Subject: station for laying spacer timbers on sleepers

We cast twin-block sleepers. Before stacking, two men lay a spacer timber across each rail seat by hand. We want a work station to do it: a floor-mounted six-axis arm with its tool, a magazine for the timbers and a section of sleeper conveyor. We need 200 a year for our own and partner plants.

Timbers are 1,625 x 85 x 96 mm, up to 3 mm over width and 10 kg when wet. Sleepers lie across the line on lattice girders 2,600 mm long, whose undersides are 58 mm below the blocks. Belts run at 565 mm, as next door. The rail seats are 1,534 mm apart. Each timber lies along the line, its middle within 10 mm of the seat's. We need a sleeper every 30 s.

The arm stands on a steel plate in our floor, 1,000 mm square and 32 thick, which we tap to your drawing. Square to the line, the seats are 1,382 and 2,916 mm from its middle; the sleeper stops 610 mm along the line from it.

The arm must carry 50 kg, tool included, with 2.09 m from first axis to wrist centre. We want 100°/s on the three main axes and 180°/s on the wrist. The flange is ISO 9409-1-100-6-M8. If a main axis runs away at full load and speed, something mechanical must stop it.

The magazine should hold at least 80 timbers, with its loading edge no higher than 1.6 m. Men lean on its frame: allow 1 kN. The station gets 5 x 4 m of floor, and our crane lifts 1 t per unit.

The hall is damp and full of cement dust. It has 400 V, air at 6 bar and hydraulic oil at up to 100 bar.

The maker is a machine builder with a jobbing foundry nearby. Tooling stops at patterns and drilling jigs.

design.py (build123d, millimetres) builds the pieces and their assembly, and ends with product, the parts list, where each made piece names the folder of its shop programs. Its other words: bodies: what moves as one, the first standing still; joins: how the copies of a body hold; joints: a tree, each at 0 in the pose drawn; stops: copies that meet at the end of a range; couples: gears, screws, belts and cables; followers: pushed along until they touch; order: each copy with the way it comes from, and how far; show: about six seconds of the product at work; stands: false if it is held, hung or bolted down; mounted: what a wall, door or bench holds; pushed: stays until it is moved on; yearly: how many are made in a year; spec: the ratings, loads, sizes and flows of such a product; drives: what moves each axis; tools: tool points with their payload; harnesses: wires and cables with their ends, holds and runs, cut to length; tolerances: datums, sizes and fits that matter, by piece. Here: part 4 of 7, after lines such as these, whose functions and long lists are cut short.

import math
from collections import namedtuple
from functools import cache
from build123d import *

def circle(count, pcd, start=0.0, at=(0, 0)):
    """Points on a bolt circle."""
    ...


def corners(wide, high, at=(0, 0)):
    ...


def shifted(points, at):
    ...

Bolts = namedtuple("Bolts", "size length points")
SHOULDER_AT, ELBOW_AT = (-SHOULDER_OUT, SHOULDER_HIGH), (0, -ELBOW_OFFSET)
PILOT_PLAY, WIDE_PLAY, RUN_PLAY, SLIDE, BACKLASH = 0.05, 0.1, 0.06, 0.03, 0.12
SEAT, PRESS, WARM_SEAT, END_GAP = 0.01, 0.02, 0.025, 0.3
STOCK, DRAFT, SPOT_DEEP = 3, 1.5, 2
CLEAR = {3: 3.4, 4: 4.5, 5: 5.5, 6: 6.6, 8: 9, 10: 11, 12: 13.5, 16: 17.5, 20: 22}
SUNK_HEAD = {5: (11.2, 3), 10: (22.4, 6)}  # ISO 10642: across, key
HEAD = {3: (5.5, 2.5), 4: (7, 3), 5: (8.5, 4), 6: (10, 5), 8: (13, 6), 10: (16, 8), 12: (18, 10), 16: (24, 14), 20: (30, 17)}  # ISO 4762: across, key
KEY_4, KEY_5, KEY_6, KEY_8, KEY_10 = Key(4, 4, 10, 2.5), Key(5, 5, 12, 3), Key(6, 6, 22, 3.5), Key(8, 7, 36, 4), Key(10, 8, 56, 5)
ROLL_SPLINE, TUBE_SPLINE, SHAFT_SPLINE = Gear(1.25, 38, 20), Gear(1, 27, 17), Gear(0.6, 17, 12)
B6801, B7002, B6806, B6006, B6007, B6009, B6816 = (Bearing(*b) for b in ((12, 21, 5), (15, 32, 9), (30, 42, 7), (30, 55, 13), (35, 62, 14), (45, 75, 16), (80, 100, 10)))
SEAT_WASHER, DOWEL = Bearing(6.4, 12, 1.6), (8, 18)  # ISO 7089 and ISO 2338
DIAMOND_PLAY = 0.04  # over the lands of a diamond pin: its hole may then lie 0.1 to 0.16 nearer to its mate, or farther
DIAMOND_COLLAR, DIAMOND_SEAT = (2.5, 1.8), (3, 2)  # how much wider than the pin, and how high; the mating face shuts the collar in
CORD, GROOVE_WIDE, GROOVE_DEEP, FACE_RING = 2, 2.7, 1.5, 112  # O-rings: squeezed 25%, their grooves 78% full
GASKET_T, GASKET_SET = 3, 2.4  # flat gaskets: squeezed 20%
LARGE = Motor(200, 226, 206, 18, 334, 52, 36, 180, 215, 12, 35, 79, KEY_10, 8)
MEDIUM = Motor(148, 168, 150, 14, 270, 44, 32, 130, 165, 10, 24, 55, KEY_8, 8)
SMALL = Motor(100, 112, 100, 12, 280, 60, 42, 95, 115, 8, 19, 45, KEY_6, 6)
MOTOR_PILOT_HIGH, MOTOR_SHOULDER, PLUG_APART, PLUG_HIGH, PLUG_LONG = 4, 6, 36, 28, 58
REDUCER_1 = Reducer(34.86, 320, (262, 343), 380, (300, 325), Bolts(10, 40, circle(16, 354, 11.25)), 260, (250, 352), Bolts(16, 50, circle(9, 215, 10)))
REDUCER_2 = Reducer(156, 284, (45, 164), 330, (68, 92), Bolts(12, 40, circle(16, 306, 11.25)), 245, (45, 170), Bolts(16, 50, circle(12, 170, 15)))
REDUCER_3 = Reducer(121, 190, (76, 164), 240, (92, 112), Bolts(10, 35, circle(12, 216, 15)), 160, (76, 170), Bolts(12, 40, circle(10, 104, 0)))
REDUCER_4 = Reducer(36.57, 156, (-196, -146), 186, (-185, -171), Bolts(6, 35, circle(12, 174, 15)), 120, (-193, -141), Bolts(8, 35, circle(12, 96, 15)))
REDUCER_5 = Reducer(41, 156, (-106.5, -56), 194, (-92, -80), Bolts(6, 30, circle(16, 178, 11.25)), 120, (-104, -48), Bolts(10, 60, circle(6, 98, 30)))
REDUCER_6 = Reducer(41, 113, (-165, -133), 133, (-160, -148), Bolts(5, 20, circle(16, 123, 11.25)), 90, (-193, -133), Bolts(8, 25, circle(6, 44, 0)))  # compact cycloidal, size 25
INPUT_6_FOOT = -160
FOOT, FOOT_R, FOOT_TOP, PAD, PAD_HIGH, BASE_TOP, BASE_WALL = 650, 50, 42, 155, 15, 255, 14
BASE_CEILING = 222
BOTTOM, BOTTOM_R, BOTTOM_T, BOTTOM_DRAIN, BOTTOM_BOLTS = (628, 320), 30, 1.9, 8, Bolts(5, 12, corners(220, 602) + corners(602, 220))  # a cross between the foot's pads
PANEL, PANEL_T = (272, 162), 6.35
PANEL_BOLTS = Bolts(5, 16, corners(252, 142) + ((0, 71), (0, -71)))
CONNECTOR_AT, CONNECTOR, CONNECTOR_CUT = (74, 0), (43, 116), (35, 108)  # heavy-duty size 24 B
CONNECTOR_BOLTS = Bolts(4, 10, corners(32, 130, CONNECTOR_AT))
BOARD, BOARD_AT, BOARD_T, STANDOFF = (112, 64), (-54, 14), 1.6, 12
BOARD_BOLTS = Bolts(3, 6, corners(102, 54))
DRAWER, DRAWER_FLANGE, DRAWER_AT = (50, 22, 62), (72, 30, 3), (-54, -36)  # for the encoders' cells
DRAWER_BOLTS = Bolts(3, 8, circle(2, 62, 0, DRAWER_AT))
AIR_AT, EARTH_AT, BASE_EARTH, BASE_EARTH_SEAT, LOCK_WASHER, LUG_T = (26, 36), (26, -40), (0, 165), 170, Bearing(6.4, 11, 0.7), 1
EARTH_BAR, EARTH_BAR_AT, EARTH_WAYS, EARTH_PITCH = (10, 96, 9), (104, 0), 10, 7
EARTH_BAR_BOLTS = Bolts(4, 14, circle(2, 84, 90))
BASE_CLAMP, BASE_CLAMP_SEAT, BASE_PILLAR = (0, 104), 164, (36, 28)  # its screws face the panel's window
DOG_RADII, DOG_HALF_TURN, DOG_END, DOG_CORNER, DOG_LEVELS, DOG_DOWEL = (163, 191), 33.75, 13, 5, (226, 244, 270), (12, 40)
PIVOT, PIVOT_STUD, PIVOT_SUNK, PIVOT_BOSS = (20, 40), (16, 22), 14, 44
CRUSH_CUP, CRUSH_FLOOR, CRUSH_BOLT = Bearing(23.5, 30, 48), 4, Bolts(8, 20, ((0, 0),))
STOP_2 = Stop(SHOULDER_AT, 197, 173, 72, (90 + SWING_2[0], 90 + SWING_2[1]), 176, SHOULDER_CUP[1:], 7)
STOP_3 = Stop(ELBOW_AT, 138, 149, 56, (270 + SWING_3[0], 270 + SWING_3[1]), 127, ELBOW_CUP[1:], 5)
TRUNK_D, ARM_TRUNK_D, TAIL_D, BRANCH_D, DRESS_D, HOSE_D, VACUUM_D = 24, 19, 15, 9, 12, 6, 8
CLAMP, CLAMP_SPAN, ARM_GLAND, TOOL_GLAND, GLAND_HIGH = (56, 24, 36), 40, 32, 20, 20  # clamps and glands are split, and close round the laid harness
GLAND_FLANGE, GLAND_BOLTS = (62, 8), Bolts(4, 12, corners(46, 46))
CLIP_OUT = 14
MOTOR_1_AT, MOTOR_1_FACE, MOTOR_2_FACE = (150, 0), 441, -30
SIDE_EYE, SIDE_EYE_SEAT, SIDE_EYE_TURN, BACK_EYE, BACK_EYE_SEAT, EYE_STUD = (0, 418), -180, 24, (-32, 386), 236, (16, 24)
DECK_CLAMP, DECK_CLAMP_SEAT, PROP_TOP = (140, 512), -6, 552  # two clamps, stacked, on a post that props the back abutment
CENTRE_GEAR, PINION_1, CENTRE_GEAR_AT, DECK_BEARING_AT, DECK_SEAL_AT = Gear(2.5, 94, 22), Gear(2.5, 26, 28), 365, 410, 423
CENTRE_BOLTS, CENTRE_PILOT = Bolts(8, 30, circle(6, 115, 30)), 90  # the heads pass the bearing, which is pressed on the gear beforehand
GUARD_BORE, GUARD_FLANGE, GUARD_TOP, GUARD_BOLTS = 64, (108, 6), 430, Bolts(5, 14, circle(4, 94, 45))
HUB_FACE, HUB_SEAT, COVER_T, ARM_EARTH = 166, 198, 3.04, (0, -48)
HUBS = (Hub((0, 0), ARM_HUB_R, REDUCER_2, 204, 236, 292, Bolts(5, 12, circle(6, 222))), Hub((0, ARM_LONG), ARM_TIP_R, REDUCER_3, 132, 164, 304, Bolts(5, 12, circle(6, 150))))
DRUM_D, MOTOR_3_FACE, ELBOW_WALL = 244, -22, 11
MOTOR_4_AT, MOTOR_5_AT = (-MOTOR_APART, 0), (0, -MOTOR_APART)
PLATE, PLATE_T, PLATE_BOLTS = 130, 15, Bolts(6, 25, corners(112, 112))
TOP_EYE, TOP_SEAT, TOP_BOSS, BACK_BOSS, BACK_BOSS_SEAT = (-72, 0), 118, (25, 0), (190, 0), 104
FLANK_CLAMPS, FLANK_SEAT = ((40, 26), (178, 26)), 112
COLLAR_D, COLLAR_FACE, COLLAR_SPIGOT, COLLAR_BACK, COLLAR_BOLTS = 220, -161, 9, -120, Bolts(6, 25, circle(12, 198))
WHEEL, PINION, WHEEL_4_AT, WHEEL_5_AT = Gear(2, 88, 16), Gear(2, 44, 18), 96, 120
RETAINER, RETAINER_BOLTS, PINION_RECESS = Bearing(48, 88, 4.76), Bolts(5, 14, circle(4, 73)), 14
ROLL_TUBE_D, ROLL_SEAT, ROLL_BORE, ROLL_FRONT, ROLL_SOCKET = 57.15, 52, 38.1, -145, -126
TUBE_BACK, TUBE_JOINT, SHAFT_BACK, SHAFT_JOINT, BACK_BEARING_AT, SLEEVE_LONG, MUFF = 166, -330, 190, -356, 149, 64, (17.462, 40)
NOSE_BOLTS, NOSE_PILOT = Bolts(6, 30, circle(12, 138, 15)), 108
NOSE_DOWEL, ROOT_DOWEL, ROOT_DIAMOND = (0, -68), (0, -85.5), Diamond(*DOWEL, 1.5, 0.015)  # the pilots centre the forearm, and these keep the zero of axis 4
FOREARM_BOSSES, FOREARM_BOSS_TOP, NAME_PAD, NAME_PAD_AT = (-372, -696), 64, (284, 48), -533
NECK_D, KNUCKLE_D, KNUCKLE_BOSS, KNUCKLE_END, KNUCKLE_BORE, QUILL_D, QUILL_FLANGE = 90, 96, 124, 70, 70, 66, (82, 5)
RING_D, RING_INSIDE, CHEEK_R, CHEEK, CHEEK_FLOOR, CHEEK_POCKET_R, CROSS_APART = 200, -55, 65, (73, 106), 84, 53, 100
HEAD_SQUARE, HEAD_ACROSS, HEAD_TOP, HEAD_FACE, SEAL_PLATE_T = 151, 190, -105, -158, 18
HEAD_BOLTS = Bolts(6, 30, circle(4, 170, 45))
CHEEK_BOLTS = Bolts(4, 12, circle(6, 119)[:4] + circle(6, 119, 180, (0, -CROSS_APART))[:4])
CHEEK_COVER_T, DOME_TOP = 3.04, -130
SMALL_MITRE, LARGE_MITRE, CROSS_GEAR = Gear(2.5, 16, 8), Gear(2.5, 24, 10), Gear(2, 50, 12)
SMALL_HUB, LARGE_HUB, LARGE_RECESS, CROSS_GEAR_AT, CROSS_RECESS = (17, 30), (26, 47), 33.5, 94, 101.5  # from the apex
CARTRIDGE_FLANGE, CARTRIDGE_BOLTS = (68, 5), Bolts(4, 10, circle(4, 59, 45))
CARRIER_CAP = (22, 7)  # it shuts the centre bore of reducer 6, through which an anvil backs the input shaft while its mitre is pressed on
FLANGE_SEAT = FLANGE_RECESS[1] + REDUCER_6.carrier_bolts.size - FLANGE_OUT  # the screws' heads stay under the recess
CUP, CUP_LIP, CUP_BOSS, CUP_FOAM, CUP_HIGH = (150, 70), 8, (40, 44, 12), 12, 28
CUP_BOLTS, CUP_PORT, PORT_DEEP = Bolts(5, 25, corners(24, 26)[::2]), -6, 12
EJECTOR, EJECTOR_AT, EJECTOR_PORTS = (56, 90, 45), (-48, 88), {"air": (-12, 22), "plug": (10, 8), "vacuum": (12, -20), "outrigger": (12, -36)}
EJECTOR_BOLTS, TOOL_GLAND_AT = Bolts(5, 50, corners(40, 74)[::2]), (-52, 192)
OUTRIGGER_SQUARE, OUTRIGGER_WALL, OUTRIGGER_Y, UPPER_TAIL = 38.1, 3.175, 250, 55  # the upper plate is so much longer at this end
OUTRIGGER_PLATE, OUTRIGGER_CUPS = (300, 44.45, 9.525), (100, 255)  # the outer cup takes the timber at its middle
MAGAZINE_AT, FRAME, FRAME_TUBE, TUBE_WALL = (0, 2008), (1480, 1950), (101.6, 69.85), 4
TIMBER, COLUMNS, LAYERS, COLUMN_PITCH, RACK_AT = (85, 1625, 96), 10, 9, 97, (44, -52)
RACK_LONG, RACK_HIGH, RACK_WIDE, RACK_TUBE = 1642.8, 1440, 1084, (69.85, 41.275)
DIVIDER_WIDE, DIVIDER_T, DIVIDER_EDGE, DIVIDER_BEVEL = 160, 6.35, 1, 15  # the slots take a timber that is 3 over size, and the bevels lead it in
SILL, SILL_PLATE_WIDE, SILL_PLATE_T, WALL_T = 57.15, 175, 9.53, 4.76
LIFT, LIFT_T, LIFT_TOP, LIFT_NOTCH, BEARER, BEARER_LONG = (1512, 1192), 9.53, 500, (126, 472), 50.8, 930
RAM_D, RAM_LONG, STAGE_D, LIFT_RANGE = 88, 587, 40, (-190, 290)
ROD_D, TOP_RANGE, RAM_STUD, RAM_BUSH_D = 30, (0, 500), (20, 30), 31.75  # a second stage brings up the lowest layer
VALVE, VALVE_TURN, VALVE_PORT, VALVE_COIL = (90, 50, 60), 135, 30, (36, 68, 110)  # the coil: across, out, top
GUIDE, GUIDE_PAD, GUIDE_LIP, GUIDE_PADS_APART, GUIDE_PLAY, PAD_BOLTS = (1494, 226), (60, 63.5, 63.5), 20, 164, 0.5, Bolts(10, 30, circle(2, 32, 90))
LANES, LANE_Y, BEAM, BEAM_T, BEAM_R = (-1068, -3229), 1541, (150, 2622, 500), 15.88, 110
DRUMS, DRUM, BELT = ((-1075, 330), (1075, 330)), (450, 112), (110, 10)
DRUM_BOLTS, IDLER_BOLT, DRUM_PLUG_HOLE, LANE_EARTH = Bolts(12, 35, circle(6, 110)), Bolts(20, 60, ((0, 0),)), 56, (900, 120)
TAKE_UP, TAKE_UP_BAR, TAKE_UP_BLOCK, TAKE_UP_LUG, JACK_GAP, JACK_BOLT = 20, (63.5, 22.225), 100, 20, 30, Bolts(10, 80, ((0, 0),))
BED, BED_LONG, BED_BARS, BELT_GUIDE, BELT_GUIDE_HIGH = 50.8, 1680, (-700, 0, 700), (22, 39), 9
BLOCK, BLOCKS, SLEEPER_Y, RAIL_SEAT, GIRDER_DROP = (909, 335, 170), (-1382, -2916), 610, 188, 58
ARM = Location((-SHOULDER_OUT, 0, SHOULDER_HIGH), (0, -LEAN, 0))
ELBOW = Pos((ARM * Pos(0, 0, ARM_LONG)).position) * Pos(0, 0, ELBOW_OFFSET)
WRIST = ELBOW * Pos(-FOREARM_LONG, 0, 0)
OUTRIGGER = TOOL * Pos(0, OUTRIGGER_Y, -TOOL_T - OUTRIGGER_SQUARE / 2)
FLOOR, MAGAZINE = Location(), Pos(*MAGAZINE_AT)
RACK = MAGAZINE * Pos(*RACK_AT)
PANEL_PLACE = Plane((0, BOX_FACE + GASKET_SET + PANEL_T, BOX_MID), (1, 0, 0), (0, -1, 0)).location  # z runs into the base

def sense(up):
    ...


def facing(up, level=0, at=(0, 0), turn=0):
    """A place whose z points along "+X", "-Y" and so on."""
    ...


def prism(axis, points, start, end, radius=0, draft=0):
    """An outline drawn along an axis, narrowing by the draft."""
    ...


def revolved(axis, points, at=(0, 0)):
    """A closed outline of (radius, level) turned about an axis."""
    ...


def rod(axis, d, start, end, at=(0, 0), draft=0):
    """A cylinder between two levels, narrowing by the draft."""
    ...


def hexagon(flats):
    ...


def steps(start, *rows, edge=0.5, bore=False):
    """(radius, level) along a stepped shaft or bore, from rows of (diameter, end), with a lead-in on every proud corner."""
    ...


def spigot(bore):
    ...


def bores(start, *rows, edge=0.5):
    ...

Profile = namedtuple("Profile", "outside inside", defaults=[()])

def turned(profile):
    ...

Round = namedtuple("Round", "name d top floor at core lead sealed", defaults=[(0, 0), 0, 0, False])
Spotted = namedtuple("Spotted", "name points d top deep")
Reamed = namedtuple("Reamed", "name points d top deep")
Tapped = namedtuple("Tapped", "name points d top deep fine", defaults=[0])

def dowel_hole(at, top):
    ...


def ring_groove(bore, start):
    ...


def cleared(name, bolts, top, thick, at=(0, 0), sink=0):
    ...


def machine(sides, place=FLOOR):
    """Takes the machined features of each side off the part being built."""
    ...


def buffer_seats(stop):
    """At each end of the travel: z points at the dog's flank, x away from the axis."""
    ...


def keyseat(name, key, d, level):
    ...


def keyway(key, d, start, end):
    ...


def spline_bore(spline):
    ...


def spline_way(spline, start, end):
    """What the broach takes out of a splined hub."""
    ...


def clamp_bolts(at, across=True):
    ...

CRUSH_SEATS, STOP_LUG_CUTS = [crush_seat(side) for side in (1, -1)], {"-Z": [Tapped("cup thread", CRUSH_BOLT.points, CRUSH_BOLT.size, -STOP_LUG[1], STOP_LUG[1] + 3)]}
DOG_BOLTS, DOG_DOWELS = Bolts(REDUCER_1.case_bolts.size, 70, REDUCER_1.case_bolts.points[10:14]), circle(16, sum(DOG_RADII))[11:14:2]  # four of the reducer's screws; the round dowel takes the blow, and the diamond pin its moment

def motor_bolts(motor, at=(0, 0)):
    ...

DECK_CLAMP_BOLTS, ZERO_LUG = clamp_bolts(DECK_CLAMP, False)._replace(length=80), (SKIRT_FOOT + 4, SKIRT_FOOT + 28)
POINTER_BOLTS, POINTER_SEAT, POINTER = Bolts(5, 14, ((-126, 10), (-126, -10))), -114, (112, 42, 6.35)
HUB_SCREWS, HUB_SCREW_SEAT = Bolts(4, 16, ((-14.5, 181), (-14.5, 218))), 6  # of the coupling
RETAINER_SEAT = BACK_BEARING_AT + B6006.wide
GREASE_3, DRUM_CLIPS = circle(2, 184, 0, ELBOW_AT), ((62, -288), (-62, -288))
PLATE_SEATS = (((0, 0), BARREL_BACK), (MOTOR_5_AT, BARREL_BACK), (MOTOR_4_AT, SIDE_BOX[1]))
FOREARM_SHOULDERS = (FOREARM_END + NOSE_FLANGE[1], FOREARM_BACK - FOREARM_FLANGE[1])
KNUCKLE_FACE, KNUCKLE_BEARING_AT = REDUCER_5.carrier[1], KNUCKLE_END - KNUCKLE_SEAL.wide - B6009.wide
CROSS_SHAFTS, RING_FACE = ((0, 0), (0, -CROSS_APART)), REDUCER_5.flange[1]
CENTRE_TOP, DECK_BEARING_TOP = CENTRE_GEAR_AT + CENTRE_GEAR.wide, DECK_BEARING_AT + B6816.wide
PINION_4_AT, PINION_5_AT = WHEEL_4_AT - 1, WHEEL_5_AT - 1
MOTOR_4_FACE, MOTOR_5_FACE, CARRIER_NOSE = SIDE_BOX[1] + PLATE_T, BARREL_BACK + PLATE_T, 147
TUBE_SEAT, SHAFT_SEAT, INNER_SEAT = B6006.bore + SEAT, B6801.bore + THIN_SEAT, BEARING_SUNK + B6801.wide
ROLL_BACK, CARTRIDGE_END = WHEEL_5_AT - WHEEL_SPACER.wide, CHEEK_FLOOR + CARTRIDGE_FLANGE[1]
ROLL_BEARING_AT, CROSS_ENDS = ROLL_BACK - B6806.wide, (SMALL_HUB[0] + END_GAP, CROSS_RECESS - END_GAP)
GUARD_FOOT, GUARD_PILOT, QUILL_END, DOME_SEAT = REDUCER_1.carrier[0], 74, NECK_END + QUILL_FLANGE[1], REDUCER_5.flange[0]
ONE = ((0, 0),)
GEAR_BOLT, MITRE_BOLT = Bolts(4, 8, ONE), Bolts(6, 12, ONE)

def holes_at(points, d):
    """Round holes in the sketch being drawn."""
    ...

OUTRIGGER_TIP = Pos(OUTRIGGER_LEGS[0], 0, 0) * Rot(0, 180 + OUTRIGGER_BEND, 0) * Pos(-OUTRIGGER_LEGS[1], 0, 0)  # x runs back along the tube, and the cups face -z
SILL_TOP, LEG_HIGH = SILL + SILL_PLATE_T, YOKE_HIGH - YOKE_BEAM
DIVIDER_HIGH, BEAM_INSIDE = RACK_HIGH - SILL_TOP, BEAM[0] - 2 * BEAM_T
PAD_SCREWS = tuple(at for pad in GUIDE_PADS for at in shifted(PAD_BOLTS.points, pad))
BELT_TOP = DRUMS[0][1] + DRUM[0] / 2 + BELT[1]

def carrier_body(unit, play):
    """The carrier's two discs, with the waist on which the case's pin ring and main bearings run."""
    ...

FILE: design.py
def input_body(unit, play):
    """The input shaft with the collar that its bearings hold."""
    rows = {REDUCER_1: (312, (88, 322), (104, 342), (92, 353), (130, CENTRE_GEAR_AT), (spigot(CENTRE_PILOT), CENTRE_GEAR_AT + 5)),
            REDUCER_2: (MOTOR_2_FACE + MOTOR_SHOULDER, (52, 62), (34, 120)),
            REDUCER_3: (MOTOR_3_FACE + MOTOR_SHOULDER, (40, 46), (28, 124)),
            REDUCER_4: (REDUCER_4.carrier[0], (50, -180), (68, -156), (64, ROLL_SOCKET)),
            REDUCER_5: (-104, (24, -84), (52, -60), (38, -LARGE_HUB[1])),
            REDUCER_6: (INPUT_6_FOOT, (20, -156), (56, -142), (18, -CROSS_APART - SMALL_HUB[1]))}[unit]
    ends = [end + play * (1 if d > after[0] else -1) for (d, end), after in zip(rows[1:], [*rows[2:], (0, 0)])]
    return turned(Profile(steps(rows[0] - play, *[(d + play, end) for (d, _), end in zip(rows[1:], ends)], edge=0)))


def unit_threads(bolts, top, deep):
    return Tapped("threads", bolts.points, bolts.size, top, deep)


CASE_CUTS = {unit: {"+Z": [cleared("flange holes", unit.case_bolts, unit.flange[1], unit.flange[1] - unit.flange[0])]} for unit in (REDUCER_1, REDUCER_2, REDUCER_3, REDUCER_5, REDUCER_6)}
CASE_CUTS[REDUCER_4] = {"-Z": [unit_threads(REDUCER_4.case_bolts, REDUCER_4.flange[0], 14), Round("shaft way", ROLL_BORE, REDUCER_4.case[0], REDUCER_4.carrier[0]), dowel_hole(ROOT_DOWEL, REDUCER_4.flange[0])]}
CASE_CUTS[REDUCER_1]["-Z"] = [Reamed("dowel holes", DOG_DOWELS, DOG_DOWEL[0] + PRESS, REDUCER_1.flange[0], DOG_DOWEL[1] / 2 + 0.5)]
CASE_6_GROOVE = ring_groove(REDUCER_6.case_d, REDUCER_6.flange[1] + 6)
CASE_CUTS[REDUCER_6]["+Z"].append(CASE_6_GROOVE)
CASE_CUTS[REDUCER_5]["-Z"] = [Spotted("access holes", REDUCER_5.carrier_bolts.points, 18, REDUCER_5.case[0], 2.5)]
CARRIER_5_SEAT = REDUCER_5.carrier[0] + 12

UNIT_CUTS = {
    REDUCER_1: {"-Z": [unit_threads(REDUCER_1.carrier_bolts, GUARD_FOOT, 28), unit_threads(GUARD_BOLTS, GUARD_FOOT, 12), Round("cable way", GUARD_PILOT, *REDUCER_1.carrier, lead=1)]},
    REDUCER_2: {"+Z": [unit_threads(REDUCER_2.carrier_bolts, REDUCER_2.carrier[1], 28), Round("room for the end screw", 20, 132, 110)]},
    REDUCER_3: {"+Z": [unit_threads(REDUCER_3.carrier_bolts, REDUCER_3.carrier[1], 20), Round("room for the end screw", 20, 136, 110)]},
    REDUCER_4: {"+Z": [unit_threads(REDUCER_4.carrier_bolts, REDUCER_4.carrier[1], 17), Round("shaft way", ROLL_BORE, *REDUCER_4.carrier[::-1])]},
    REDUCER_5: {"-Z": [Spotted("counterbores", REDUCER_5.carrier_bolts.points, 17, REDUCER_5.carrier[0], 12), cleared("screw holes", REDUCER_5.carrier_bolts, CARRIER_5_SEAT, 44)]},
    REDUCER_6: {"-Z": [unit_threads(REDUCER_6.carrier_bolts, REDUCER_6.carrier[0], 18), Round("centre bore", CARRIER_CAP[0], REDUCER_6.carrier[0], INPUT_6_FOOT, lead=0.5)]}}
INPUT_5_KEY, INPUT_6_KEY = (KEY_5, B6006.bore, -LARGE_RECESS - 7), (KEY_4, B6801.bore, -CROSS_APART - SMALL_HUB[0] - 7)
INPUT_5_END, INPUT_6_END = -LARGE_RECESS - END_GAP, -CROSS_APART - CROSS_ENDS[0]
INPUT_CUTS = {
    REDUCER_1: {"+Z": [unit_threads(CENTRE_BOLTS, CENTRE_GEAR_AT, 12), Round("cable way", GUARD_PILOT, 380, 300)]},
    REDUCER_2: {"-Z": [Round("motor shaft bore", LARGE.shaft + 0.02, MOTOR_2_FACE, MOTOR_2_FACE + LARGE.shaft_long + 1), Round("screw hole", 9, 0, 130), Round("counterbore", 15, 104, 130)]},
    REDUCER_3: {"-Z": [Round("motor shaft bore", MEDIUM.shaft + 0.02, MOTOR_3_FACE, MOTOR_3_FACE + MEDIUM.shaft_long + 1), Round("screw hole", 9, 0, 130), Round("counterbore", 15, 88, 130)]},
    REDUCER_4: {"+Z": [Round("tube socket", spline_bore(ROLL_SPLINE), ROLL_SOCKET, ROLL_FRONT - 1, lead=2.5), Round("shaft way", ROLL_BORE, ROLL_SOCKET, -200)]},
    REDUCER_5: {"+X": [keyseat("key seat", *INPUT_5_KEY)], "+Z": [unit_threads(MITRE_BOLT, INPUT_5_END, 12)]},
    REDUCER_6: {"+X": [keyseat("key seat", *INPUT_6_KEY)], "+Z": [unit_threads(GEAR_BOLT, INPUT_6_END, 8)]}}


def make_reducer_case(unit):
    d = spigot(unit.case_d)
    with BuildPart() as case:
        add(turned(Profile(steps(unit.case[0], (d, unit.flange[0]), (spigot(unit.flange_d), unit.flange[1]), (d, unit.case[1])))))
        add([carrier_body(unit, RUN_PLAY), input_body(unit, RUN_PLAY)], mode=Mode.SUBTRACT)
        machine(CASE_CUTS[unit])
    return case.part


def make_reducer_carrier(unit):
    with BuildPart() as carrier:
        add(carrier_body(unit, 0))
        if unit == REDUCER_5:
            add(turned(Profile(steps(KNUCKLE_FACE - 2, (spigot(KNUCKLE_BORE), KNUCKLE_FACE + 5)), bores(KNUCKLE_FACE - 2, (50, KNUCKLE_FACE + 5)))))
        add(input_body(unit, RUN_PLAY), mode=Mode.SUBTRACT)
        machine(UNIT_CUTS[unit])
    return carrier.part


def make_reducer_input(unit):
    ends = {REDUCER_5: (TUBE_SEAT, -LARGE_HUB[1] - 1, INPUT_5_END), REDUCER_6: (SHAFT_SEAT, -CROSS_APART - SMALL_HUB[1] - 1, INPUT_6_END)}
    keyways = {REDUCER_2: (KEY_10, LARGE.shaft, MOTOR_2_FACE, MOTOR_2_FACE + LARGE.shaft_long), REDUCER_3: (KEY_8, MEDIUM.shaft, MOTOR_3_FACE, MOTOR_3_FACE + MEDIUM.shaft_long)}
    with BuildPart() as shaft:
        add(input_body(unit, 0))
        if unit in ends:
            add(rod("Z", *ends[unit]))
        if unit in keyways:
            add(keyway(*keyways[unit]), mode=Mode.SUBTRACT)
        if unit == REDUCER_4:
            add(spline_way(ROLL_SPLINE, ROLL_FRONT - 1, ROLL_SOCKET), mode=Mode.SUBTRACT)
        machine(INPUT_CUTS[unit])
    return shaft.part


# ---------------------------------------------------------------- bought: standard parts

def race(bearing, play):
    """The inner ring with its row of balls."""
    d, wide = bearing.bore + 0.3 * (bearing.d - bearing.bore), bearing.wide
    return turned(Profile(steps(-play, (d + play, 0.25 * wide - play), (d + 0.4 * (bearing.d - bearing.bore) + play, 0.75 * wide + play), (d + play, wide + play), edge=0)))


def make_inner_ring(bearing):
    with BuildPart() as ring:
        add(race(bearing, 0))
        Hole(bearing.bore / 2)
    return ring.part


def make_outer_ring(bearing):
    shield = bearing.d - 0.28 * (bearing.d - bearing.bore)
    with BuildPart() as ring:
        add(turned(Profile(steps(0, (bearing.d, bearing.wide), edge=0.3))))
        add([race(bearing, 0.04), rod("Z", shield, 0, 0.5), rod("Z", shield, bearing.wide - 0.5, bearing.wide)], mode=Mode.SUBTRACT)
    return ring.part


def make_lip_seal(seal):
    r, rim = seal.bore / 2, seal.d / 2
    with BuildPart() as ring:
        with BuildSketch(Plane.XZ):
            Polygon((rim, 0), (rim, seal.wide), (r + 1, seal.wide), (r - 0.25, 2.5), (r - 0.25, 1.5), (r + 2, 0.5), (r + 2.5, seal.wide - 2), (rim - 2, seal.wide - 2), (rim - 2, 0), align=None)
        revolve(axis=Axis.Z)
    return ring.part


def make_o_ring(bore):
    with BuildPart() as ring:
        Torus((bore + CORD) / 2, CORD / 2)
    return ring.part


def make_end_cap(d, wide):
    with BuildPart() as cap:
        add(turned(Profile(steps(-wide, (d + 0.3, 0)))))
        add(rod("Z", d - 5, -wide, -2), mode=Mode.SUBTRACT)
    return cap.part


def make_snap_ring(snap):
    with BuildPart() as ring:
        with BuildSketch():
            Circle(max(snap.root, snap.rim) / 2)
            Circle(min(snap.root, snap.rim) / 2, mode=Mode.SUBTRACT)
            Rectangle(snap.d, 4, align=(Align.MAX, Align.CENTER), mode=Mode.SUBTRACT)
        extrude(amount=snap.thick)
    return ring.part


def make_key(key):
    """Its underside lies at x = 0, its length along z."""
    with BuildPart() as part:
        with BuildSketch(Plane.YZ):
            SlotOverall(key.long, key.wide, rotation=90)
        extrude(amount=key.high)
    return part.part


COUPLING, COUPLING_D, BELLOWS = (TUBE_BACK + 2, MOTOR_5_FACE - MOTOR_SHOULDER), 40, (SHAFT_BACK, SHAFT_BACK + 14)
COUPLING_CUTS = {"+Y": [Spotted("counterbores", HUB_SCREWS.points, 8, COUPLING_D / 2, COUPLING_D / 2 - HUB_SCREW_SEAT), cleared("screw holes", HUB_SCREWS, HUB_SCREW_SEAT, HUB_SCREW_SEAT - 1),
                        Tapped("clamp threads", HUB_SCREWS.points, HUB_SCREWS.size, -0.5, 11)]}


def make_coupling():
    """Each hub is slit, and drawn onto its shaft by a screw."""
    with BuildPart() as coupling:
        add(turned(Profile(steps(COUPLING[0], (COUPLING_D, BELLOWS[0]), (35, BELLOWS[1]), (COUPLING_D, COUPLING[1])), bores(COUPLING[0], (SHAFT_SEAT, SHAFT_BACK + 1), (SMALL.shaft, COUPLING[1])))))
        add(keyway(KEY_6, SMALL.shaft, SHAFT_BACK + 1, COUPLING[1]), mode=Mode.SUBTRACT)
        add([prism("Z", corners(COUPLING_D, 1, (-COUPLING_D / 2, 0)), *hub) for hub in zip(COUPLING, BELLOWS)], mode=Mode.SUBTRACT)
        machine(COUPLING_CUTS)
    return coupling.part


def make_pivot_screw():
    """ISO 7379."""
    with BuildPart() as screw:
        add(turned(Profile(steps(-PIVOT_STUD[1], (PIVOT_STUD[0], 0), (PIVOT[0] - RUN_PLAY, PIVOT[1]), (30, PIVOT[1] + 14)))))
        add(prism("Z", hexagon(10), PIVOT[1] + 6, PIVOT[1] + 14), mode=Mode.SUBTRACT)
    return screw.part


@cache
def make_screw(size, length):
    """ISO 4762."""
    head, key = HEAD[size]
    with BuildPart() as screw:
        with BuildSketch(Plane.XZ):
            Polygon((0, -length), (size / 2 - 0.5, -length), (size / 2, 0.5 - length), (size / 2, 0), (head / 2, 0), (head / 2, 0.9 * size), (head / 2 - 0.1 * size, size), (0, size), align=None)
        revolve(axis=Axis.Z)
        add(prism("Z", hexagon(key), 0.45 * size, size), mode=Mode.SUBTRACT)
    return screw.part


def make_jack_screw():
    """ISO 4017, threaded up to its head."""
    with BuildPart() as screw:
        add(turned(Profile(steps(-JACK_BOLT.length, (JACK_BOLT.size, 1), edge=0.6))))
        add(prism("Z", hexagon(16), 0, 6.4))
    return screw.part


def make_sunk_screw(size, length):
    """ISO 10642."""
    (head, key), r = SUNK_HEAD[size], size / 2
    with BuildPart() as screw:
        add(revolved("Z", [(0, -length), (r - 0.6, -length), (r, 0.6 - length), (r, r - head / 2), (head / 2, 0), (0, 0)]))
        add(prism("Z", hexagon(key), -0.44 * size, 0), mode=Mode.SUBTRACT)
    return screw.part


def make_washer(sizes):
    with BuildPart() as washer:
        Cylinder(sizes.d / 2, sizes.wide, align=(Align.CENTER, Align.CENTER, Align.MIN))
        Hole(sizes.bore / 2)
    return washer.part


def make_dowel(d, long):
    with BuildPart() as dowel:
        add(turned(Profile(steps(0, (d, long), edge=d / 10))))
    return dowel.part


def make_diamond_pin(sizes):
    """The lower half is pressed in up to its collar; the upper bears on two lands, and is free along x."""
    land, r, seat = sizes.land / 2, sizes.d / 2, sizes.long / 2 - DIAMOND_SEAT[1]
    with BuildPart() as pin:
        add(turned(Profile(steps(0, (sizes.d + sizes.over, sizes.long / 2), (sizes.d - DIAMOND_PLAY, sizes.long), edge=sizes.d / 10))))
        add(rod("Z", sizes.d + DIAMOND_COLLAR[0], seat, seat + DIAMOND_COLLAR[1]))
        with BuildSketch(Plane.XY.offset(sizes.long / 2)):
            Circle(sizes.d)
            flank = ((land, -r), (land, land / 2 - r), (0.7 * r, 0), (land, r - land / 2), (land, r))
            Polygon(*flank, *[(-x, -y) for x, y in flank], align=None, mode=Mode.SUBTRACT)
        extrude(amount=sizes.long / 2, mode=Mode.SUBTRACT)
    return pin.part


def make_grease_plug():
    """DIN 906: it seals in its thread, and needs no machined face."""
    with BuildPart() as plug:
        add(turned(Profile(steps(-8, (10, 0)))))
        add(prism("Z", hexagon(5), -4, 0), mode=Mode.SUBTRACT)
    return plug.part


def make_dome_plug():
    """DIN 908, with its sealing ring."""
    with BuildPart() as plug:
        add(turned(Profile(steps(-10.5, (16, 0), (21, 4.5)))))
        add(prism("Z", hexagon(8), -3, 4.5), mode=Mode.SUBTRACT)
    return plug.part


def make_lifting_eye():
    with BuildPart() as eye:
        with BuildSketch(Plane.XZ):
            Polygon((-36, 0), (36, 0), (36, 56), (20, 74), (-20, 74), (-36, 56), align=None)
            fillet(vertices().filter_by_position(Axis.Y, 1, 80), 14)
            holes_at([(0, 38)], 46)
        extrude(amount=11, both=True)
        add(rod("Z", EYE_STUD[0], -EYE_STUD[1], 0))
    return eye.part


def make_cable_clamp(bore):
    """DIN 3015 clamp, its two halves as one; the cable runs along y."""
    with BuildPart() as clamp:
        with BuildSketch():
            RectangleRounded(*CLAMP[:2], 6)
            holes_at(circle(2, CLAMP_SPAN), CLEAR[6])
        extrude(amount=CLAMP[2])
        add(rod("Y", bore, -CLAMP[1], CLAMP[1], (0, CLAMP[2] / 2)), mode=Mode.SUBTRACT)
    return clamp.part


CLIP_T = 3


def make_cable_clip(bore):
    """DIN 3016 clip; the cable runs along y, beside the screw."""
    with BuildPart() as clip:
        with BuildSketch(Plane.XZ):
            Polygon((-6, 0), (CLIP_OUT, 0), (CLIP_OUT, CLIP_T), (-6, CLIP_T), align=None)
            with Locations((CLIP_OUT, bore / 2 + 2.5)):
                Circle(bore / 2 + 2)
                Circle(bore / 2, mode=Mode.SUBTRACT)
        extrude(amount=6, both=True)
        Hole(CLEAR[5] / 2)
    return clip.part


def make_gland(size, bore):
    with BuildPart() as gland:
        add(rod("Z", size, -15, 0))
        add(prism("Z", hexagon(size + 6), 0, GLAND_HIGH / 2))
        add(rod("Z", size + 4, GLAND_HIGH / 2, GLAND_HIGH, draft=16))
        Hole(bore / 2)
    return gland.part


def make_flanged_gland():
    """A split cable entry, its two halves as one, screwed on from outside."""
    with BuildPart() as gland:
        with BuildSketch():
            RectangleRounded(GLAND_FLANGE[0], GLAND_FLANGE[0], 8)
            holes_at(GLAND_BOLTS.points, CLEAR[GLAND_BOLTS.size])
        extrude(amount=GLAND_FLANGE[1])
        add([rod("Z", ARM_GLAND, -15, 0), rod("Z", ARM_GLAND + 14, GLAND_FLANGE[1], GLAND_HIGH, draft=16)])
        Hole(ARM_TRUNK_D / 2)
    return gland.part


def make_earth_bar():
    """Each way has its own clamping screw; the ways are drawn as blind holes."""
    with BuildPart() as bar:
        with BuildSketch():
            Rectangle(*EARTH_BAR[:2])
            holes_at(EARTH_BAR_BOLTS.points, CLEAR[EARTH_BAR_BOLTS.size])
        extrude(amount=EARTH_BAR[2])
        with Locations((0, 0, EARTH_BAR[2])), GridLocations(0, EARTH_PITCH, 1, EARTH_WAYS):
            Hole(2.5, EARTH_BAR[2] - 1)
    return bar.part


def make_locknut(size, flats, high=5):
    with BuildPart() as nut:
        add(prism("Z", hexagon(flats), 0, high))
        Hole(size / 2)
    return nut.part


def make_air_inlet():
    with BuildPart() as union:
        add(rod("Z", 12, -22, 12))
        add(prism("Z", hexagon(17), 0, 5))
        Hole(2)
    return union.part


def make_standoff():
    with BuildPart() as standoff:
        add(prism("Z", hexagon(5.5), 0, STANDOFF))
        add(rod("Z", 3, -6, 0))
        add(rod("Z", 3, STANDOFF - 7, STANDOFF), mode=Mode.SUBTRACT)
    return standoff.part


CONNECTOR_FLANGE, CONNECTOR_HIGH, INSERT, INSERT_DEEP, HOOD_ENTRY, HOOD_PINS = 5, 28, (32, 14.6), 14, 32, (34, 37)
MODULES = ((3, 40, 6), (3, 40, 6), (6, 16, 2.5), (6, 16, 2.5), (17, 10, 2.5), (20, 4, 0.5))  # one in each of the frame's six slots: contacts, amps, mm2
FRAME_EARTH, FRAME_EARTH_AT = (14, 8), 48.5  # the frame's first-mate earth contact has a terminal at each end


def make_base_socket():
    with BuildPart() as socket:
        with BuildSketch():
            RectangleRounded(CONNECTOR[0], 142, 4)
            holes_at(corners(32, 130), CLEAR[4])
        extrude(amount=CONNECTOR_FLANGE)
        add(prism("Z", corners(*CONNECTOR), 0, CONNECTOR_HIGH, 5))
        add(prism("Z", corners(34, 106), 0, CONNECTOR_HIGH + 12, 2))
        add([Rot(0, 0, turn) * socket_latch() for turn in (0, 180)])
        add([prism("Z", corners(*FRAME_EARTH, (0, side * FRAME_EARTH_AT)), -INSERT_DEEP, 0, 1) for side in (1, -1)])
        add(prism("Z", corners(INSERT[0], len(MODULES) * INSERT[1]), 0, 20, 2), mode=Mode.SUBTRACT)
    return socket.part


def socket_latch():
    """A stirrup that pivots on the socket and hooks over two pins of the hood."""
    (y, z), half, end = HOOD_PINS, CONNECTOR[0] / 2 + 0.5, CONNECTOR[1] / 2 + 0.5
    with BuildPart() as latch:
        add(prism("X", ((y - 8, 9), (y + 8, 9), (end + 2.5, 24), (end + 2.5, z + 5), (y - 8, z + 9)), -half - 2.5, half + 2.5, (5, 5, 0, 0, 7)))
        add(prism("Z", corners(2 * half, 2 * end), 0, 2 * z), mode=Mode.SUBTRACT)
        add(rod("X", 9, -2 * half, 2 * half, HOOD_PINS), mode=Mode.SUBTRACT)
        add([rod("X", 8, -half - 4, half + 4, (y, 16)), rod("X", 10, -11, 11, (end + 6, z))])
    return latch.part


def make_socket_insert():
    with BuildPart() as insert:
        add(prism("Z", corners(*INSERT), -INSERT_DEEP, 20, 2))
    return insert.part


def make_socket_hood():
    with BuildPart() as hood:
        add(prism("Z", corners(*CONNECTOR), CONNECTOR_HIGH, 86, 5))
        fillet(hood.edges().group_by(Axis.Z)[-1], 3)
        add([rod("X", 9, -25, 25, (side * HOOD_PINS[0], HOOD_PINS[1])) for side in (1, -1)])
        add(prism("Z", corners(34, 106), 0, CONNECTOR_HIGH + 12, 2), mode=Mode.SUBTRACT)
        add(rod("Z", HOOD_ENTRY, CONNECTOR_HIGH, 86), mode=Mode.SUBTRACT)  # entry of the cabinet's cable
    return hood.part


def make_battery_drawer():
    with BuildPart() as drawer:
        with BuildSketch():
            RectangleRounded(*DRAWER_FLANGE[:2], 3)
            holes_at(shifted(DRAWER_BOLTS.points, [-v for v in DRAWER_AT]), CLEAR[DRAWER_BOLTS.size])
        extrude(amount=-DRAWER_FLANGE[2])
        add(prism("Z", corners(*DRAWER[:2]), -2 * DRAWER_FLANGE[2], DRAWER[2], 2))
    return drawer.part


CUP_PORTS = {up: facing(up, sense(up) * CUP_BOSS[up[-1] == "Y"] / 2, (0, CUP_PORT)) for up in ("+Y", "-Y", "-X")}


def make_suction_cup():
    with BuildPart() as cup:
        add(prism("Z", corners(*CUP_BOSS[:2]), -CUP_BOSS[2], 0, 3))
        with BuildSketch(Plane.XY.offset(-CUP_HIGH)):
            SlotOverall(*CUP, rotation=90)
        extrude(amount=CUP_HIGH - CUP_BOSS[2])
        with BuildSketch(Plane.XY.offset(-CUP_HIGH)):
            SlotOverall(CUP[0] - 2 * CUP_LIP, CUP[1] - 2 * CUP_LIP, rotation=90)
        extrude(amount=CUP_FOAM, mode=Mode.SUBTRACT)
        add([port * rod("Z", d, -deep, 0) for port in CUP_PORTS.values() for d, deep in ((VACUUM_D, PORT_DEEP), (VACUUM_D - 2, CUP_BOSS[0] / 2 - 1))], mode=Mode.SUBTRACT)
        add([rod("Z", 12, -CUP_HIGH, -2), *[rod("Z", CLEAR[CUP_BOLTS.size], -CUP_HIGH, 0, at) for at in CUP_BOLTS.points]], mode=Mode.SUBTRACT)
    return cup.part


def make_port_plug():
    with BuildPart() as plug:
        add(turned(Profile(steps(-PORT_DEEP, (VACUUM_D, 0), (VACUUM_D + 2, 6), edge=0.3))))
    return plug.part


def make_ejector():
    with BuildPart() as ejector:
        with BuildSketch():
            RectangleRounded(*EJECTOR[:2], 4)
            holes_at(EJECTOR_BOLTS.points, CLEAR[EJECTOR_BOLTS.size])
        extrude(amount=-EJECTOR[2])
        add([rod("Z", d, -EJECTOR[2], PORT_DEEP - EJECTOR[2], EJECTOR_PORTS[port]) for port, d in (("air", HOSE_D), ("vacuum", VACUUM_D), ("outrigger", VACUUM_D))], mode=Mode.SUBTRACT)
    return ejector.part


# ---------------------------------------------------------------- bought: station drives, and the work

RAM_BORE, STAGE_BORE, PISTON_AT, PISTON_T, ROD_HEAD = 63, 34, 20 - LIFT_RANGE[0], 40, (50, 10)
ROD_FOOT, ROD_TOP = PISTON_AT + 10, LIFT_TOP + LEG_HIGH - FRAME_TUBE[1]


def make_cylinder_barrel():
    with BuildPart() as barrel:
        add(turned(Profile(steps(-RAM_STUD[1], (RAM_STUD[0], 0), (RAM_D, RAM_LONG), edge=1))))
        valve = [prism("Z", corners(*VALVE[:2], (VALVE[0] / 2, 0)), 6, VALVE[2], 3), rod("Z", VALVE_COIL[0], VALVE[2], VALVE_COIL[2], (VALVE_COIL[1], 0))]
        add([Rot(0, 0, VALVE_TURN) * part for part in valve])
        add([rod("Z", RAM_BORE, PISTON_AT + LIFT_RANGE[0], PISTON_AT + PISTON_T + LIFT_RANGE[1]), rod("Z", STAGE_D + RUN_PLAY, 100, RAM_LONG)], mode=Mode.SUBTRACT)
    return barrel.part


def make_cylinder_stage():
    with BuildPart() as stage:
        add(turned(Profile(steps(PISTON_AT, (RAM_BORE - RUN_PLAY, PISTON_AT + PISTON_T), (STAGE_D, ROD_TOP - ROD_HEAD[1])))))
        add([rod("Z", STAGE_BORE, ROD_FOOT, PISTON_AT + PISTON_T + TOP_RANGE[1]), rod("Z", ROD_D + RUN_PLAY, ROD_FOOT, ROD_TOP)], mode=Mode.SUBTRACT)
    return stage.part


def make_cylinder_rod():
    with BuildPart() as piston:
        add(turned(Profile(steps(ROD_FOOT, (STAGE_BORE - RUN_PLAY, PISTON_AT + PISTON_T), (ROD_D, ROD_TOP - ROD_HEAD[1]), (ROD_HEAD[0], ROD_TOP), (RAM_STUD[0], ROD_TOP + RAM_STUD[1])))))
    return piston.part


AXLE_CUTS = {motor: {"-Z": [unit_threads(bolts, -BEAM_INSIDE / 2, 28)]} for motor, bolts in ((True, DRUM_BOLTS), (False, IDLER_BOLT))}


def drum_core(motor, play):
    """The stub by which a drum is mounted, and what lies inside its shell."""
    half, (stub, core) = DRUM[1] / 2, (140, 260) if motor else (60, 90)
    return turned(Profile(steps(-BEAM_INSIDE / 2, (stub + play, 12 - half - play), (core + 10 * play, half - 12 + play), edge=0)))


def make_drum_axle(motor):
    with BuildPart() as axle:
        add(drum_core(motor, 0))
        machine(AXLE_CUTS[motor])
    return axle.part


def make_drum_shell(motor):
    with BuildPart() as shell:
        add(turned(Profile(steps(-DRUM[1] / 2, (DRUM[0], BELT_GUIDE[0] - 0.2), (DRUM[0] - 2 * BELT_GUIDE_HIGH - 2, BELT_GUIDE[1] + 0.2), (DRUM[0], DRUM[1] / 2)))))
        add(drum_core(motor, RUN_PLAY), mode=Mode.SUBTRACT)
    return shell.part


def make_belt():
    with BuildPart() as belt:
        with BuildSketch(Plane.YZ):
            SlotCenterToCenter(DRUMS[1][0] - DRUMS[0][0], DRUM[0] + 2 * BELT[1])
            SlotCenterToCenter(DRUMS[1][0] - DRUMS[0][0], DRUM[0], mode=Mode.SUBTRACT)
        extrude(amount=BELT[0] / 2, both=True)
        with BuildSketch(Plane.YZ.offset(BELT_GUIDE[0])):
            SlotCenterToCenter(DRUMS[1][0] - DRUMS[0][0], DRUM[0] + BELT[1])
            SlotCenterToCenter(DRUMS[1][0] - DRUMS[0][0], DRUM[0] - 2 * BELT_GUIDE_HIGH, mode=Mode.SUBTRACT)
        extrude(amount=BELT_GUIDE[1] - BELT_GUIDE[0])
    return belt.part


def make_timber():
    with BuildPart() as timber:
        Box(*TIMBER, align=(Align.CENTER, Align.CENTER, Align.MIN))
        chamfer(timber.edges().filter_by(Axis.Y), 4)
    return timber.part


GIRDERS, GIRDER_LONG, CHORD_D, LATTICE_PITCH = (-92, 92), 2600, 12, 210
CHORDS = ((-37, CHORD_D / 2 - GIRDER_DROP), (37, CHORD_D / 2 - GIRDER_DROP), (0, 41))


def make_sleeper_block():
    long, wide, high = BLOCK
    with BuildPart() as block:
        add(prism("Y", ((-long / 2, 0), (long / 2, 0), (long / 2, high), (30 - long / 2, high)), -wide / 2, wide / 2))
        seat = [(422, high), (385, 225), (333, 240), (263, 240), (248, RAIL_SEAT - 10), (228, RAIL_SEAT - 10), (222, RAIL_SEAT)]
        rounded = (0, 70, 0, 0, 0, 0, 0)
        shoulders = prism("Y", seat + [(-x, z) for x, z in seat[::-1]], -wide, wide, rounded + rounded[::-1])
        add(shoulders & prism("X", ((8 - wide / 2, high), (wide / 2 - 8, high), (90, 245), (-90, 245)), -long, long))
        add([rod("Z", 38, high - 60, RAIL_SEAT, (x, 0)) for x in (-128, 128)], mode=Mode.SUBTRACT)
        add([rod("X", CHORD_D, -long, long, (y, CHORDS[2][1])) for y in GIRDERS], mode=Mode.SUBTRACT)
    return block.part

def make_lattice_girder():  # its diagonals end at the concrete
    reach, apart = GIRDER_LONG / 2, BLOCKS[0] - BLOCKS[1]
    bays = [(k * LATTICE_PITCH, k * LATTICE_PITCH + way * (LATTICE_PITCH / 2 - 24)) for k in range(-6, 7) for way in (1, -1) if k * way < 6]
    with BuildPart() as girder:
        for at, aside in zip(CHORDS[:2], (6, 20)):
            ends = [(Vector(top + math.copysign(aside, foot - top), *CHORDS[2]), Vector(foot, *at)) for top, foot in bays]
            add([Solid.make_cylinder(4, (b - a).length, Plane(a, z_dir=b - a)) for a, b in ends])
        add([prism("Z", corners(*BLOCK[:2], (side * apart / 2, 0)), 0, BLOCK[2]) for side in (1, -1)], mode=Mode.SUBTRACT)
        add([rod("X", CHORD_D, -reach, reach, at) for at in CHORDS])
    return girder.part


# ---------------------------------------------------------------- places

def half_tooth(gear):
    return 180 / gear.teeth


AXIS_2, AXIS_3, AXIS_4, AXIS_5 = facing("+Y", 0, SHOULDER_AT), ELBOW * facing("+Y", 0, ELBOW_AT), ELBOW * facing("+X"), WRIST * facing("+Y")
MOTORS = {1: (LARGE, facing("+Z", MOTOR_1_FACE, MOTOR_1_AT, -90)), 2: (LARGE, facing("-Y", MOTOR_2_FACE, SHOULDER_AT)),
          3: (MEDIUM, ELBOW * facing("-Y", MOTOR_3_FACE, ELBOW_AT, 180)), 4: (SMALL, ELBOW * facing("+X", MOTOR_4_FACE, MOTOR_4_AT, 180)),
          5: (SMALL, ELBOW * facing("+X", MOTOR_5_FACE, MOTOR_5_AT)), 6: (SMALL, ELBOW * facing("+X", MOTOR_5_FACE, turn=90))}
ROTORS = {n: MOTORS[n][1] * Rot(0, 0, turn) for n, turn in {1: 90 + half_tooth(PINION_1), 2: 0, 3: 180, 4: half_tooth(PINION), 5: half_tooth(PINION), 6: -90}.items()}
LOWER_CROSS_TURN = half_tooth(CROSS_GEAR) - half_tooth(SMALL_MITRE)
CARTRIDGES = [WRIST * facing("+Y", 0, at) for at in CROSS_SHAFTS]
CROSSES = [CARTRIDGES[0] * Rot(0, 0, half_tooth(SMALL_MITRE)), CARTRIDGES[1] * Rot(0, 0, LOWER_CROSS_TURN)]
INPUT_5, INPUT_6 = AXIS_5 * Rot(0, 0, half_tooth(LARGE_MITRE)), WRIST * Rot(0, 0, LOWER_CROSS_TURN - half_tooth(SMALL_MITRE))
NECK, FLIP = WRIST * facing("+X"), Rot(180, 0, 0)
PINION_1_END = -LARGE.shaft_long - 1
SOCKET_PLACE = PANEL_PLACE * Pos(*CONNECTOR_AT) * FLIP
INSERTS = [SOCKET_PLACE * Pos(0, (2.5 - k) * INSERT[1], 0) for k in range(len(MODULES))]
EARTH_BAR_PLACE = PANEL_PLACE * Pos(*EARTH_BAR_AT, PANEL_T)
GASKET_SUNK, CHEEK_OUTSIDE = (GASKET_T - GASKET_SET) / 2, CHEEK[1] + GASKET_SET + CHEEK_COVER_T


def up_to(level):
    return Pos(0, 0, level)


PINIONS = {1: ROTORS[1] * up_to(PINION_1_END), 4: ROTORS[4] * up_to(PINION_4_AT - MOTOR_4_FACE), 5: ROTORS[5] * up_to(PINION_5_AT - MOTOR_5_FACE)}
LARGE_MITRES, SMALL_MITRES = [NECK, INPUT_5 * FLIP], [NECK, *CROSSES, INPUT_6 * up_to(-CROSS_APART) * FLIP]
UPRIGHT, ACROSS, ON_EDGE = Rot(90, 0, 0), Rot(0, 0, 90), Rot(0, -90, 0)
RACK_SIDES = [side * (RACK_WIDE + RACK_TUBE[1]) / 2 for side in (1, -1)]
RACK_ENDS = (-RACK_LONG / 2, RACK_LONG / 2 - WALL_T - DIVIDER_WIDE)
COLUMN_LINES = [(k - COLUMNS / 2) * COLUMN_PITCH for k in range(COLUMNS + 1)]
RAMS = [MAGAZINE * Pos(side * (FRAME[0] - FRAME_TUBE[0]) / 2, 0, 0) for side in (1, -1)]
FRAME_SIDES = [place * Rot(0, 0, turn) for place, turn in zip(RAMS, (0, 180))]
KEEL = RACK * facing("+X", RACK_SIDES[1] - GUIDE_PAD[2] / 2 - LIFT_T, (0, LIFT_TOP - LIFT_T - GUIDE[1] / 2))
BEAMS, FAR_SIDE = [Pos(x, LANE_Y, 0) for x in LANES], -BEAM[0] / 2
TAKE_UPS = [place * facing("-X", FAR_SIDE, DRUMS[0]) for place in BEAMS]
JACKS = [place * facing("+X", TAKE_UP_BLOCK / 2, (0, TAKE_UP_BAR[1] / 2)) for place in TAKE_UPS]
STACK = [RACK * Pos(x + COLUMN_PITCH / 2, (TIMBER[1] - RACK_LONG) / 2 + 4, LIFT_TOP + BEARER + layer * TIMBER[2]) for layer in range(LAYERS) for x in COLUMN_LINES[:-1]]
SLEEPER = Pos(0, SLEEPER_Y, BELT_TOP + GIRDER_DROP)
SHOULDER_SEATS, ELBOW_SEATS, TIP = buffer_seats(STOP_2), [ELBOW * seat for seat in buffer_seats(STOP_3)], OUTRIGGER * OUTRIGGER_TIP
TIP_UNDER = TIP * up_to(-OUTRIGGER_SQUARE / 2 - OUTRIGGER_PLATE[2])

# Screws: frame, the side that the heads are on, the level under the heads, the pattern and its middle
Fixing = namedtuple("Fixing", "frame up level bolts at", defaults=[(0, 0)])
CLIPS = {**{f"drum {n}": (BRANCH_D, ELBOW * facing("-Y", MOTOR_3_FACE - STOCK, at, turn)) for n, (at, turn) in enumerate(zip(DRUM_CLIPS, (-75, -105)), 1)},
         "elbow": (DRESS_D, ELBOW * facing("+Z", TOP_SEAT, (TOP_BOSS[0], CLIP_OUT), 90)),
         **{name: (DRESS_D, ELBOW * facing("+Z", FOREARM_BOSS_TOP, (x, CLIP_OUT), 90)) for name, x in zip(("forearm back", "forearm front"), FOREARM_BOSSES)}}
CHEEK_CLIP = WRIST * facing("+Y", CHEEK_OUTSIDE, CHEEK_BOLTS.points[1], 180)
EARTHS = {"panel": PANEL_PLACE * facing("+Z", PANEL_T, EARTH_AT, 90), "base": facing("+Y", BASE_EARTH_SEAT, BASE_EARTH), "arm": ARM * facing("+Y", HUB_SEAT, ARM_EARTH, -90),
          **{f"lane {n}": place * facing("-X", FAR_SIDE, LANE_EARTH) for n, place in enumerate(BEAMS, 1)}}  # the lug lies along x
WASHERED = {"pinion 1": (PINIONS[1] * FLIP, Bolts(LARGE.end_thread, 20, ONE)),
            **{f"pinion {n}": (PINIONS[n] * facing("-Z", PINION_RECESS), Bolts(SMALL.end_thread, length, ONE)) for n, length in ((4, 30), (5, 70))},
            "large mitre": (LARGE_MITRES[1] * facing("-Z", LARGE_RECESS), MITRE_BOLT),
            **{f"small mitre {n}": (place * facing("-Z", SMALL_HUB[0]), GEAR_BOLT) for n, place in enumerate(SMALL_MITRES, 1)},
            **{f"cross gear {n}": (place * up_to(CROSS_RECESS), GEAR_BOLT) for n, place in enumerate(CROSSES, 1)},
            "guide pads": (KEEL * FLIP, PAD_BOLTS._replace(points=PAD_SCREWS))}
FIXINGS = {
    **{f"crush cup {n}": Fixing(seat, "+Z", CRUSH_FLOOR, CRUSH_BOLT) for n, seat in enumerate(CRUSH_SEATS, 1)},
    "stop dog": Fixing(FLOOR, "-Z", DOG_LEVELS[2], DOG_BOLTS),
    "bottom plate": Fixing(FLOOR, "-Z", PAD_HIGH - BOTTOM_T, BOTTOM_BOLTS),
    "earth bar": Fixing(EARTH_BAR_PLACE, "+Z", EARTH_BAR[2], EARTH_BAR_BOLTS),
    "drawer": Fixing(PANEL_PLACE, "-Z", -DRAWER_FLANGE[2], DRAWER_BOLTS),
    "panel": Fixing(PANEL_PLACE, "-Z", 0, PANEL_BOLTS),
    "socket": Fixing(PANEL_PLACE, "-Z", -CONNECTOR_FLANGE, CONNECTOR_BOLTS),
    "board": Fixing(PANEL_PLACE, "+Z", PANEL_T + STANDOFF + BOARD_T, BOARD_BOLTS, BOARD_AT),
    "base clamp": Fixing(FLOOR, "+Y", BASE_CLAMP_SEAT + CLAMP[2], clamp_bolts(BASE_CLAMP, False)),
    "carrier 1": Fixing(FLOOR, "-Z", BASE_CEILING + SPOT_DEEP, REDUCER_1.carrier_bolts),
    "guard tube": Fixing(FLOOR, "-Z", GUARD_FOOT - GUARD_FLANGE[1], GUARD_BOLTS),
    "centre gear": Fixing(FLOOR, "+Z", CENTRE_TOP, CENTRE_BOLTS),
    "case 1": Fixing(FLOOR, "-Z", REDUCER_1.flange[0], REDUCER_1.case_bolts._replace(points=tuple(at for at in REDUCER_1.case_bolts.points if at not in DOG_BOLTS.points))),
    "deck clamp": Fixing(FLOOR, "+X", DECK_CLAMP_SEAT + 2 * CLAMP[2], DECK_CLAMP_BOLTS),
    **{f"motor {n}": Fixing(place, "+Z", motor.flange_t, motor_bolts(motor)) for n, (motor, place) in MOTORS.items()},
    "input 2": Fixing(AXIS_2, "+Z", 104, Bolts(8, 65, ONE)),
    "input 3": Fixing(AXIS_3, "+Z", 88, Bolts(8, 65, ONE)),
    "case 2": Fixing(AXIS_2, "+Z", REDUCER_2.flange[1], REDUCER_2.case_bolts),
    "case 3": Fixing(AXIS_3, "+Z", REDUCER_3.flange[1], REDUCER_3.case_bolts),
    **{f"carrier {n}": Fixing(ARM, "+Y", HUB_SEAT - SPOT_DEEP, hub.reducer.carrier_bolts, hub.at) for n, hub in enumerate(HUBS, 2)},
    **{f"cover {n}": Fixing(ARM, "+Y", hub.ledge + COVER_T, hub.bolts, hub.at) for n, hub in enumerate(HUBS, 2)},
    **{f"gland {n}": Fixing(ARM, "+Y", hub.ledge + COVER_T + GLAND_FLANGE[1], GLAND_BOLTS, hub.at) for n, hub in enumerate(HUBS, 2)},
    "pointer": Fixing(ELBOW, "-Y", POINTER_SEAT - POINTER[2], POINTER_BOLTS),
    **{f"flank clamp {n}": Fixing(ELBOW, "+Y", FLANK_SEAT + CLAMP[2], clamp_bolts(at, False)) for n, at in enumerate(FLANK_CLAMPS, 1)},
    **{f"plate {n}": Fixing(ELBOW, "+X", face + PLATE_T, PLATE_BOLTS, at) for n, (at, face) in zip((6, 5, 4), PLATE_SEATS)},
    "retainer": Fixing(ELBOW, "+X", RETAINER_SEAT + RETAINER.wide, RETAINER_BOLTS),
    "collar": Fixing(ELBOW, "-X", COLLAR_FACE + 7, COLLAR_BOLTS),
    "carrier 4": Fixing(ELBOW, "+X", COLLAR_BACK, REDUCER_4.carrier_bolts),
    **{f"{side} hub": Fixing(AXIS_4, "+Y", HUB_SCREW_SEAT, HUB_SCREWS._replace(points=(at,))) for side, at in zip(("shaft", "motor"), HUB_SCREWS.points)},
    "case 4": Fixing(ELBOW, "-X", FOREARM_SHOULDERS[1] - SEAT_WASHER.wide, REDUCER_4.case_bolts),
    "wrist": Fixing(ELBOW, "+X", FOREARM_SHOULDERS[0] + SEAT_WASHER.wide, NOSE_BOLTS),
    "carrier 5": Fixing(WRIST, "-Y", CARRIER_5_SEAT, REDUCER_5.carrier_bolts),
    "case 5": Fixing(WRIST, "-Y", DOME_SEAT - 8, REDUCER_5.case_bolts),
    **{f"cartridge {n}": Fixing(place, "+Z", CARTRIDGE_END, CARTRIDGE_BOLTS) for n, place in enumerate(CARTRIDGES, 1)},
    "cheek": Fixing(WRIST, "+Y", CHEEK_OUTSIDE, CHEEK_BOLTS._replace(points=CHEEK_BOLTS.points[:1] + CHEEK_BOLTS.points[2:])),
    "cheek clip": Fixing(CHEEK_CLIP, "+Z", CLIP_T, Bolts(4, 16, ONE)),
    "case 6": Fixing(WRIST, "-Z", REDUCER_6.flange[0], REDUCER_6.case_bolts),
    "seal plate": Fixing(WRIST, "-Z", HEAD_FACE - SEAL_PLATE_T, HEAD_BOLTS),
    "flange": Fixing(WRIST, "-Z", FLANGE_SEAT, REDUCER_6.carrier_bolts),
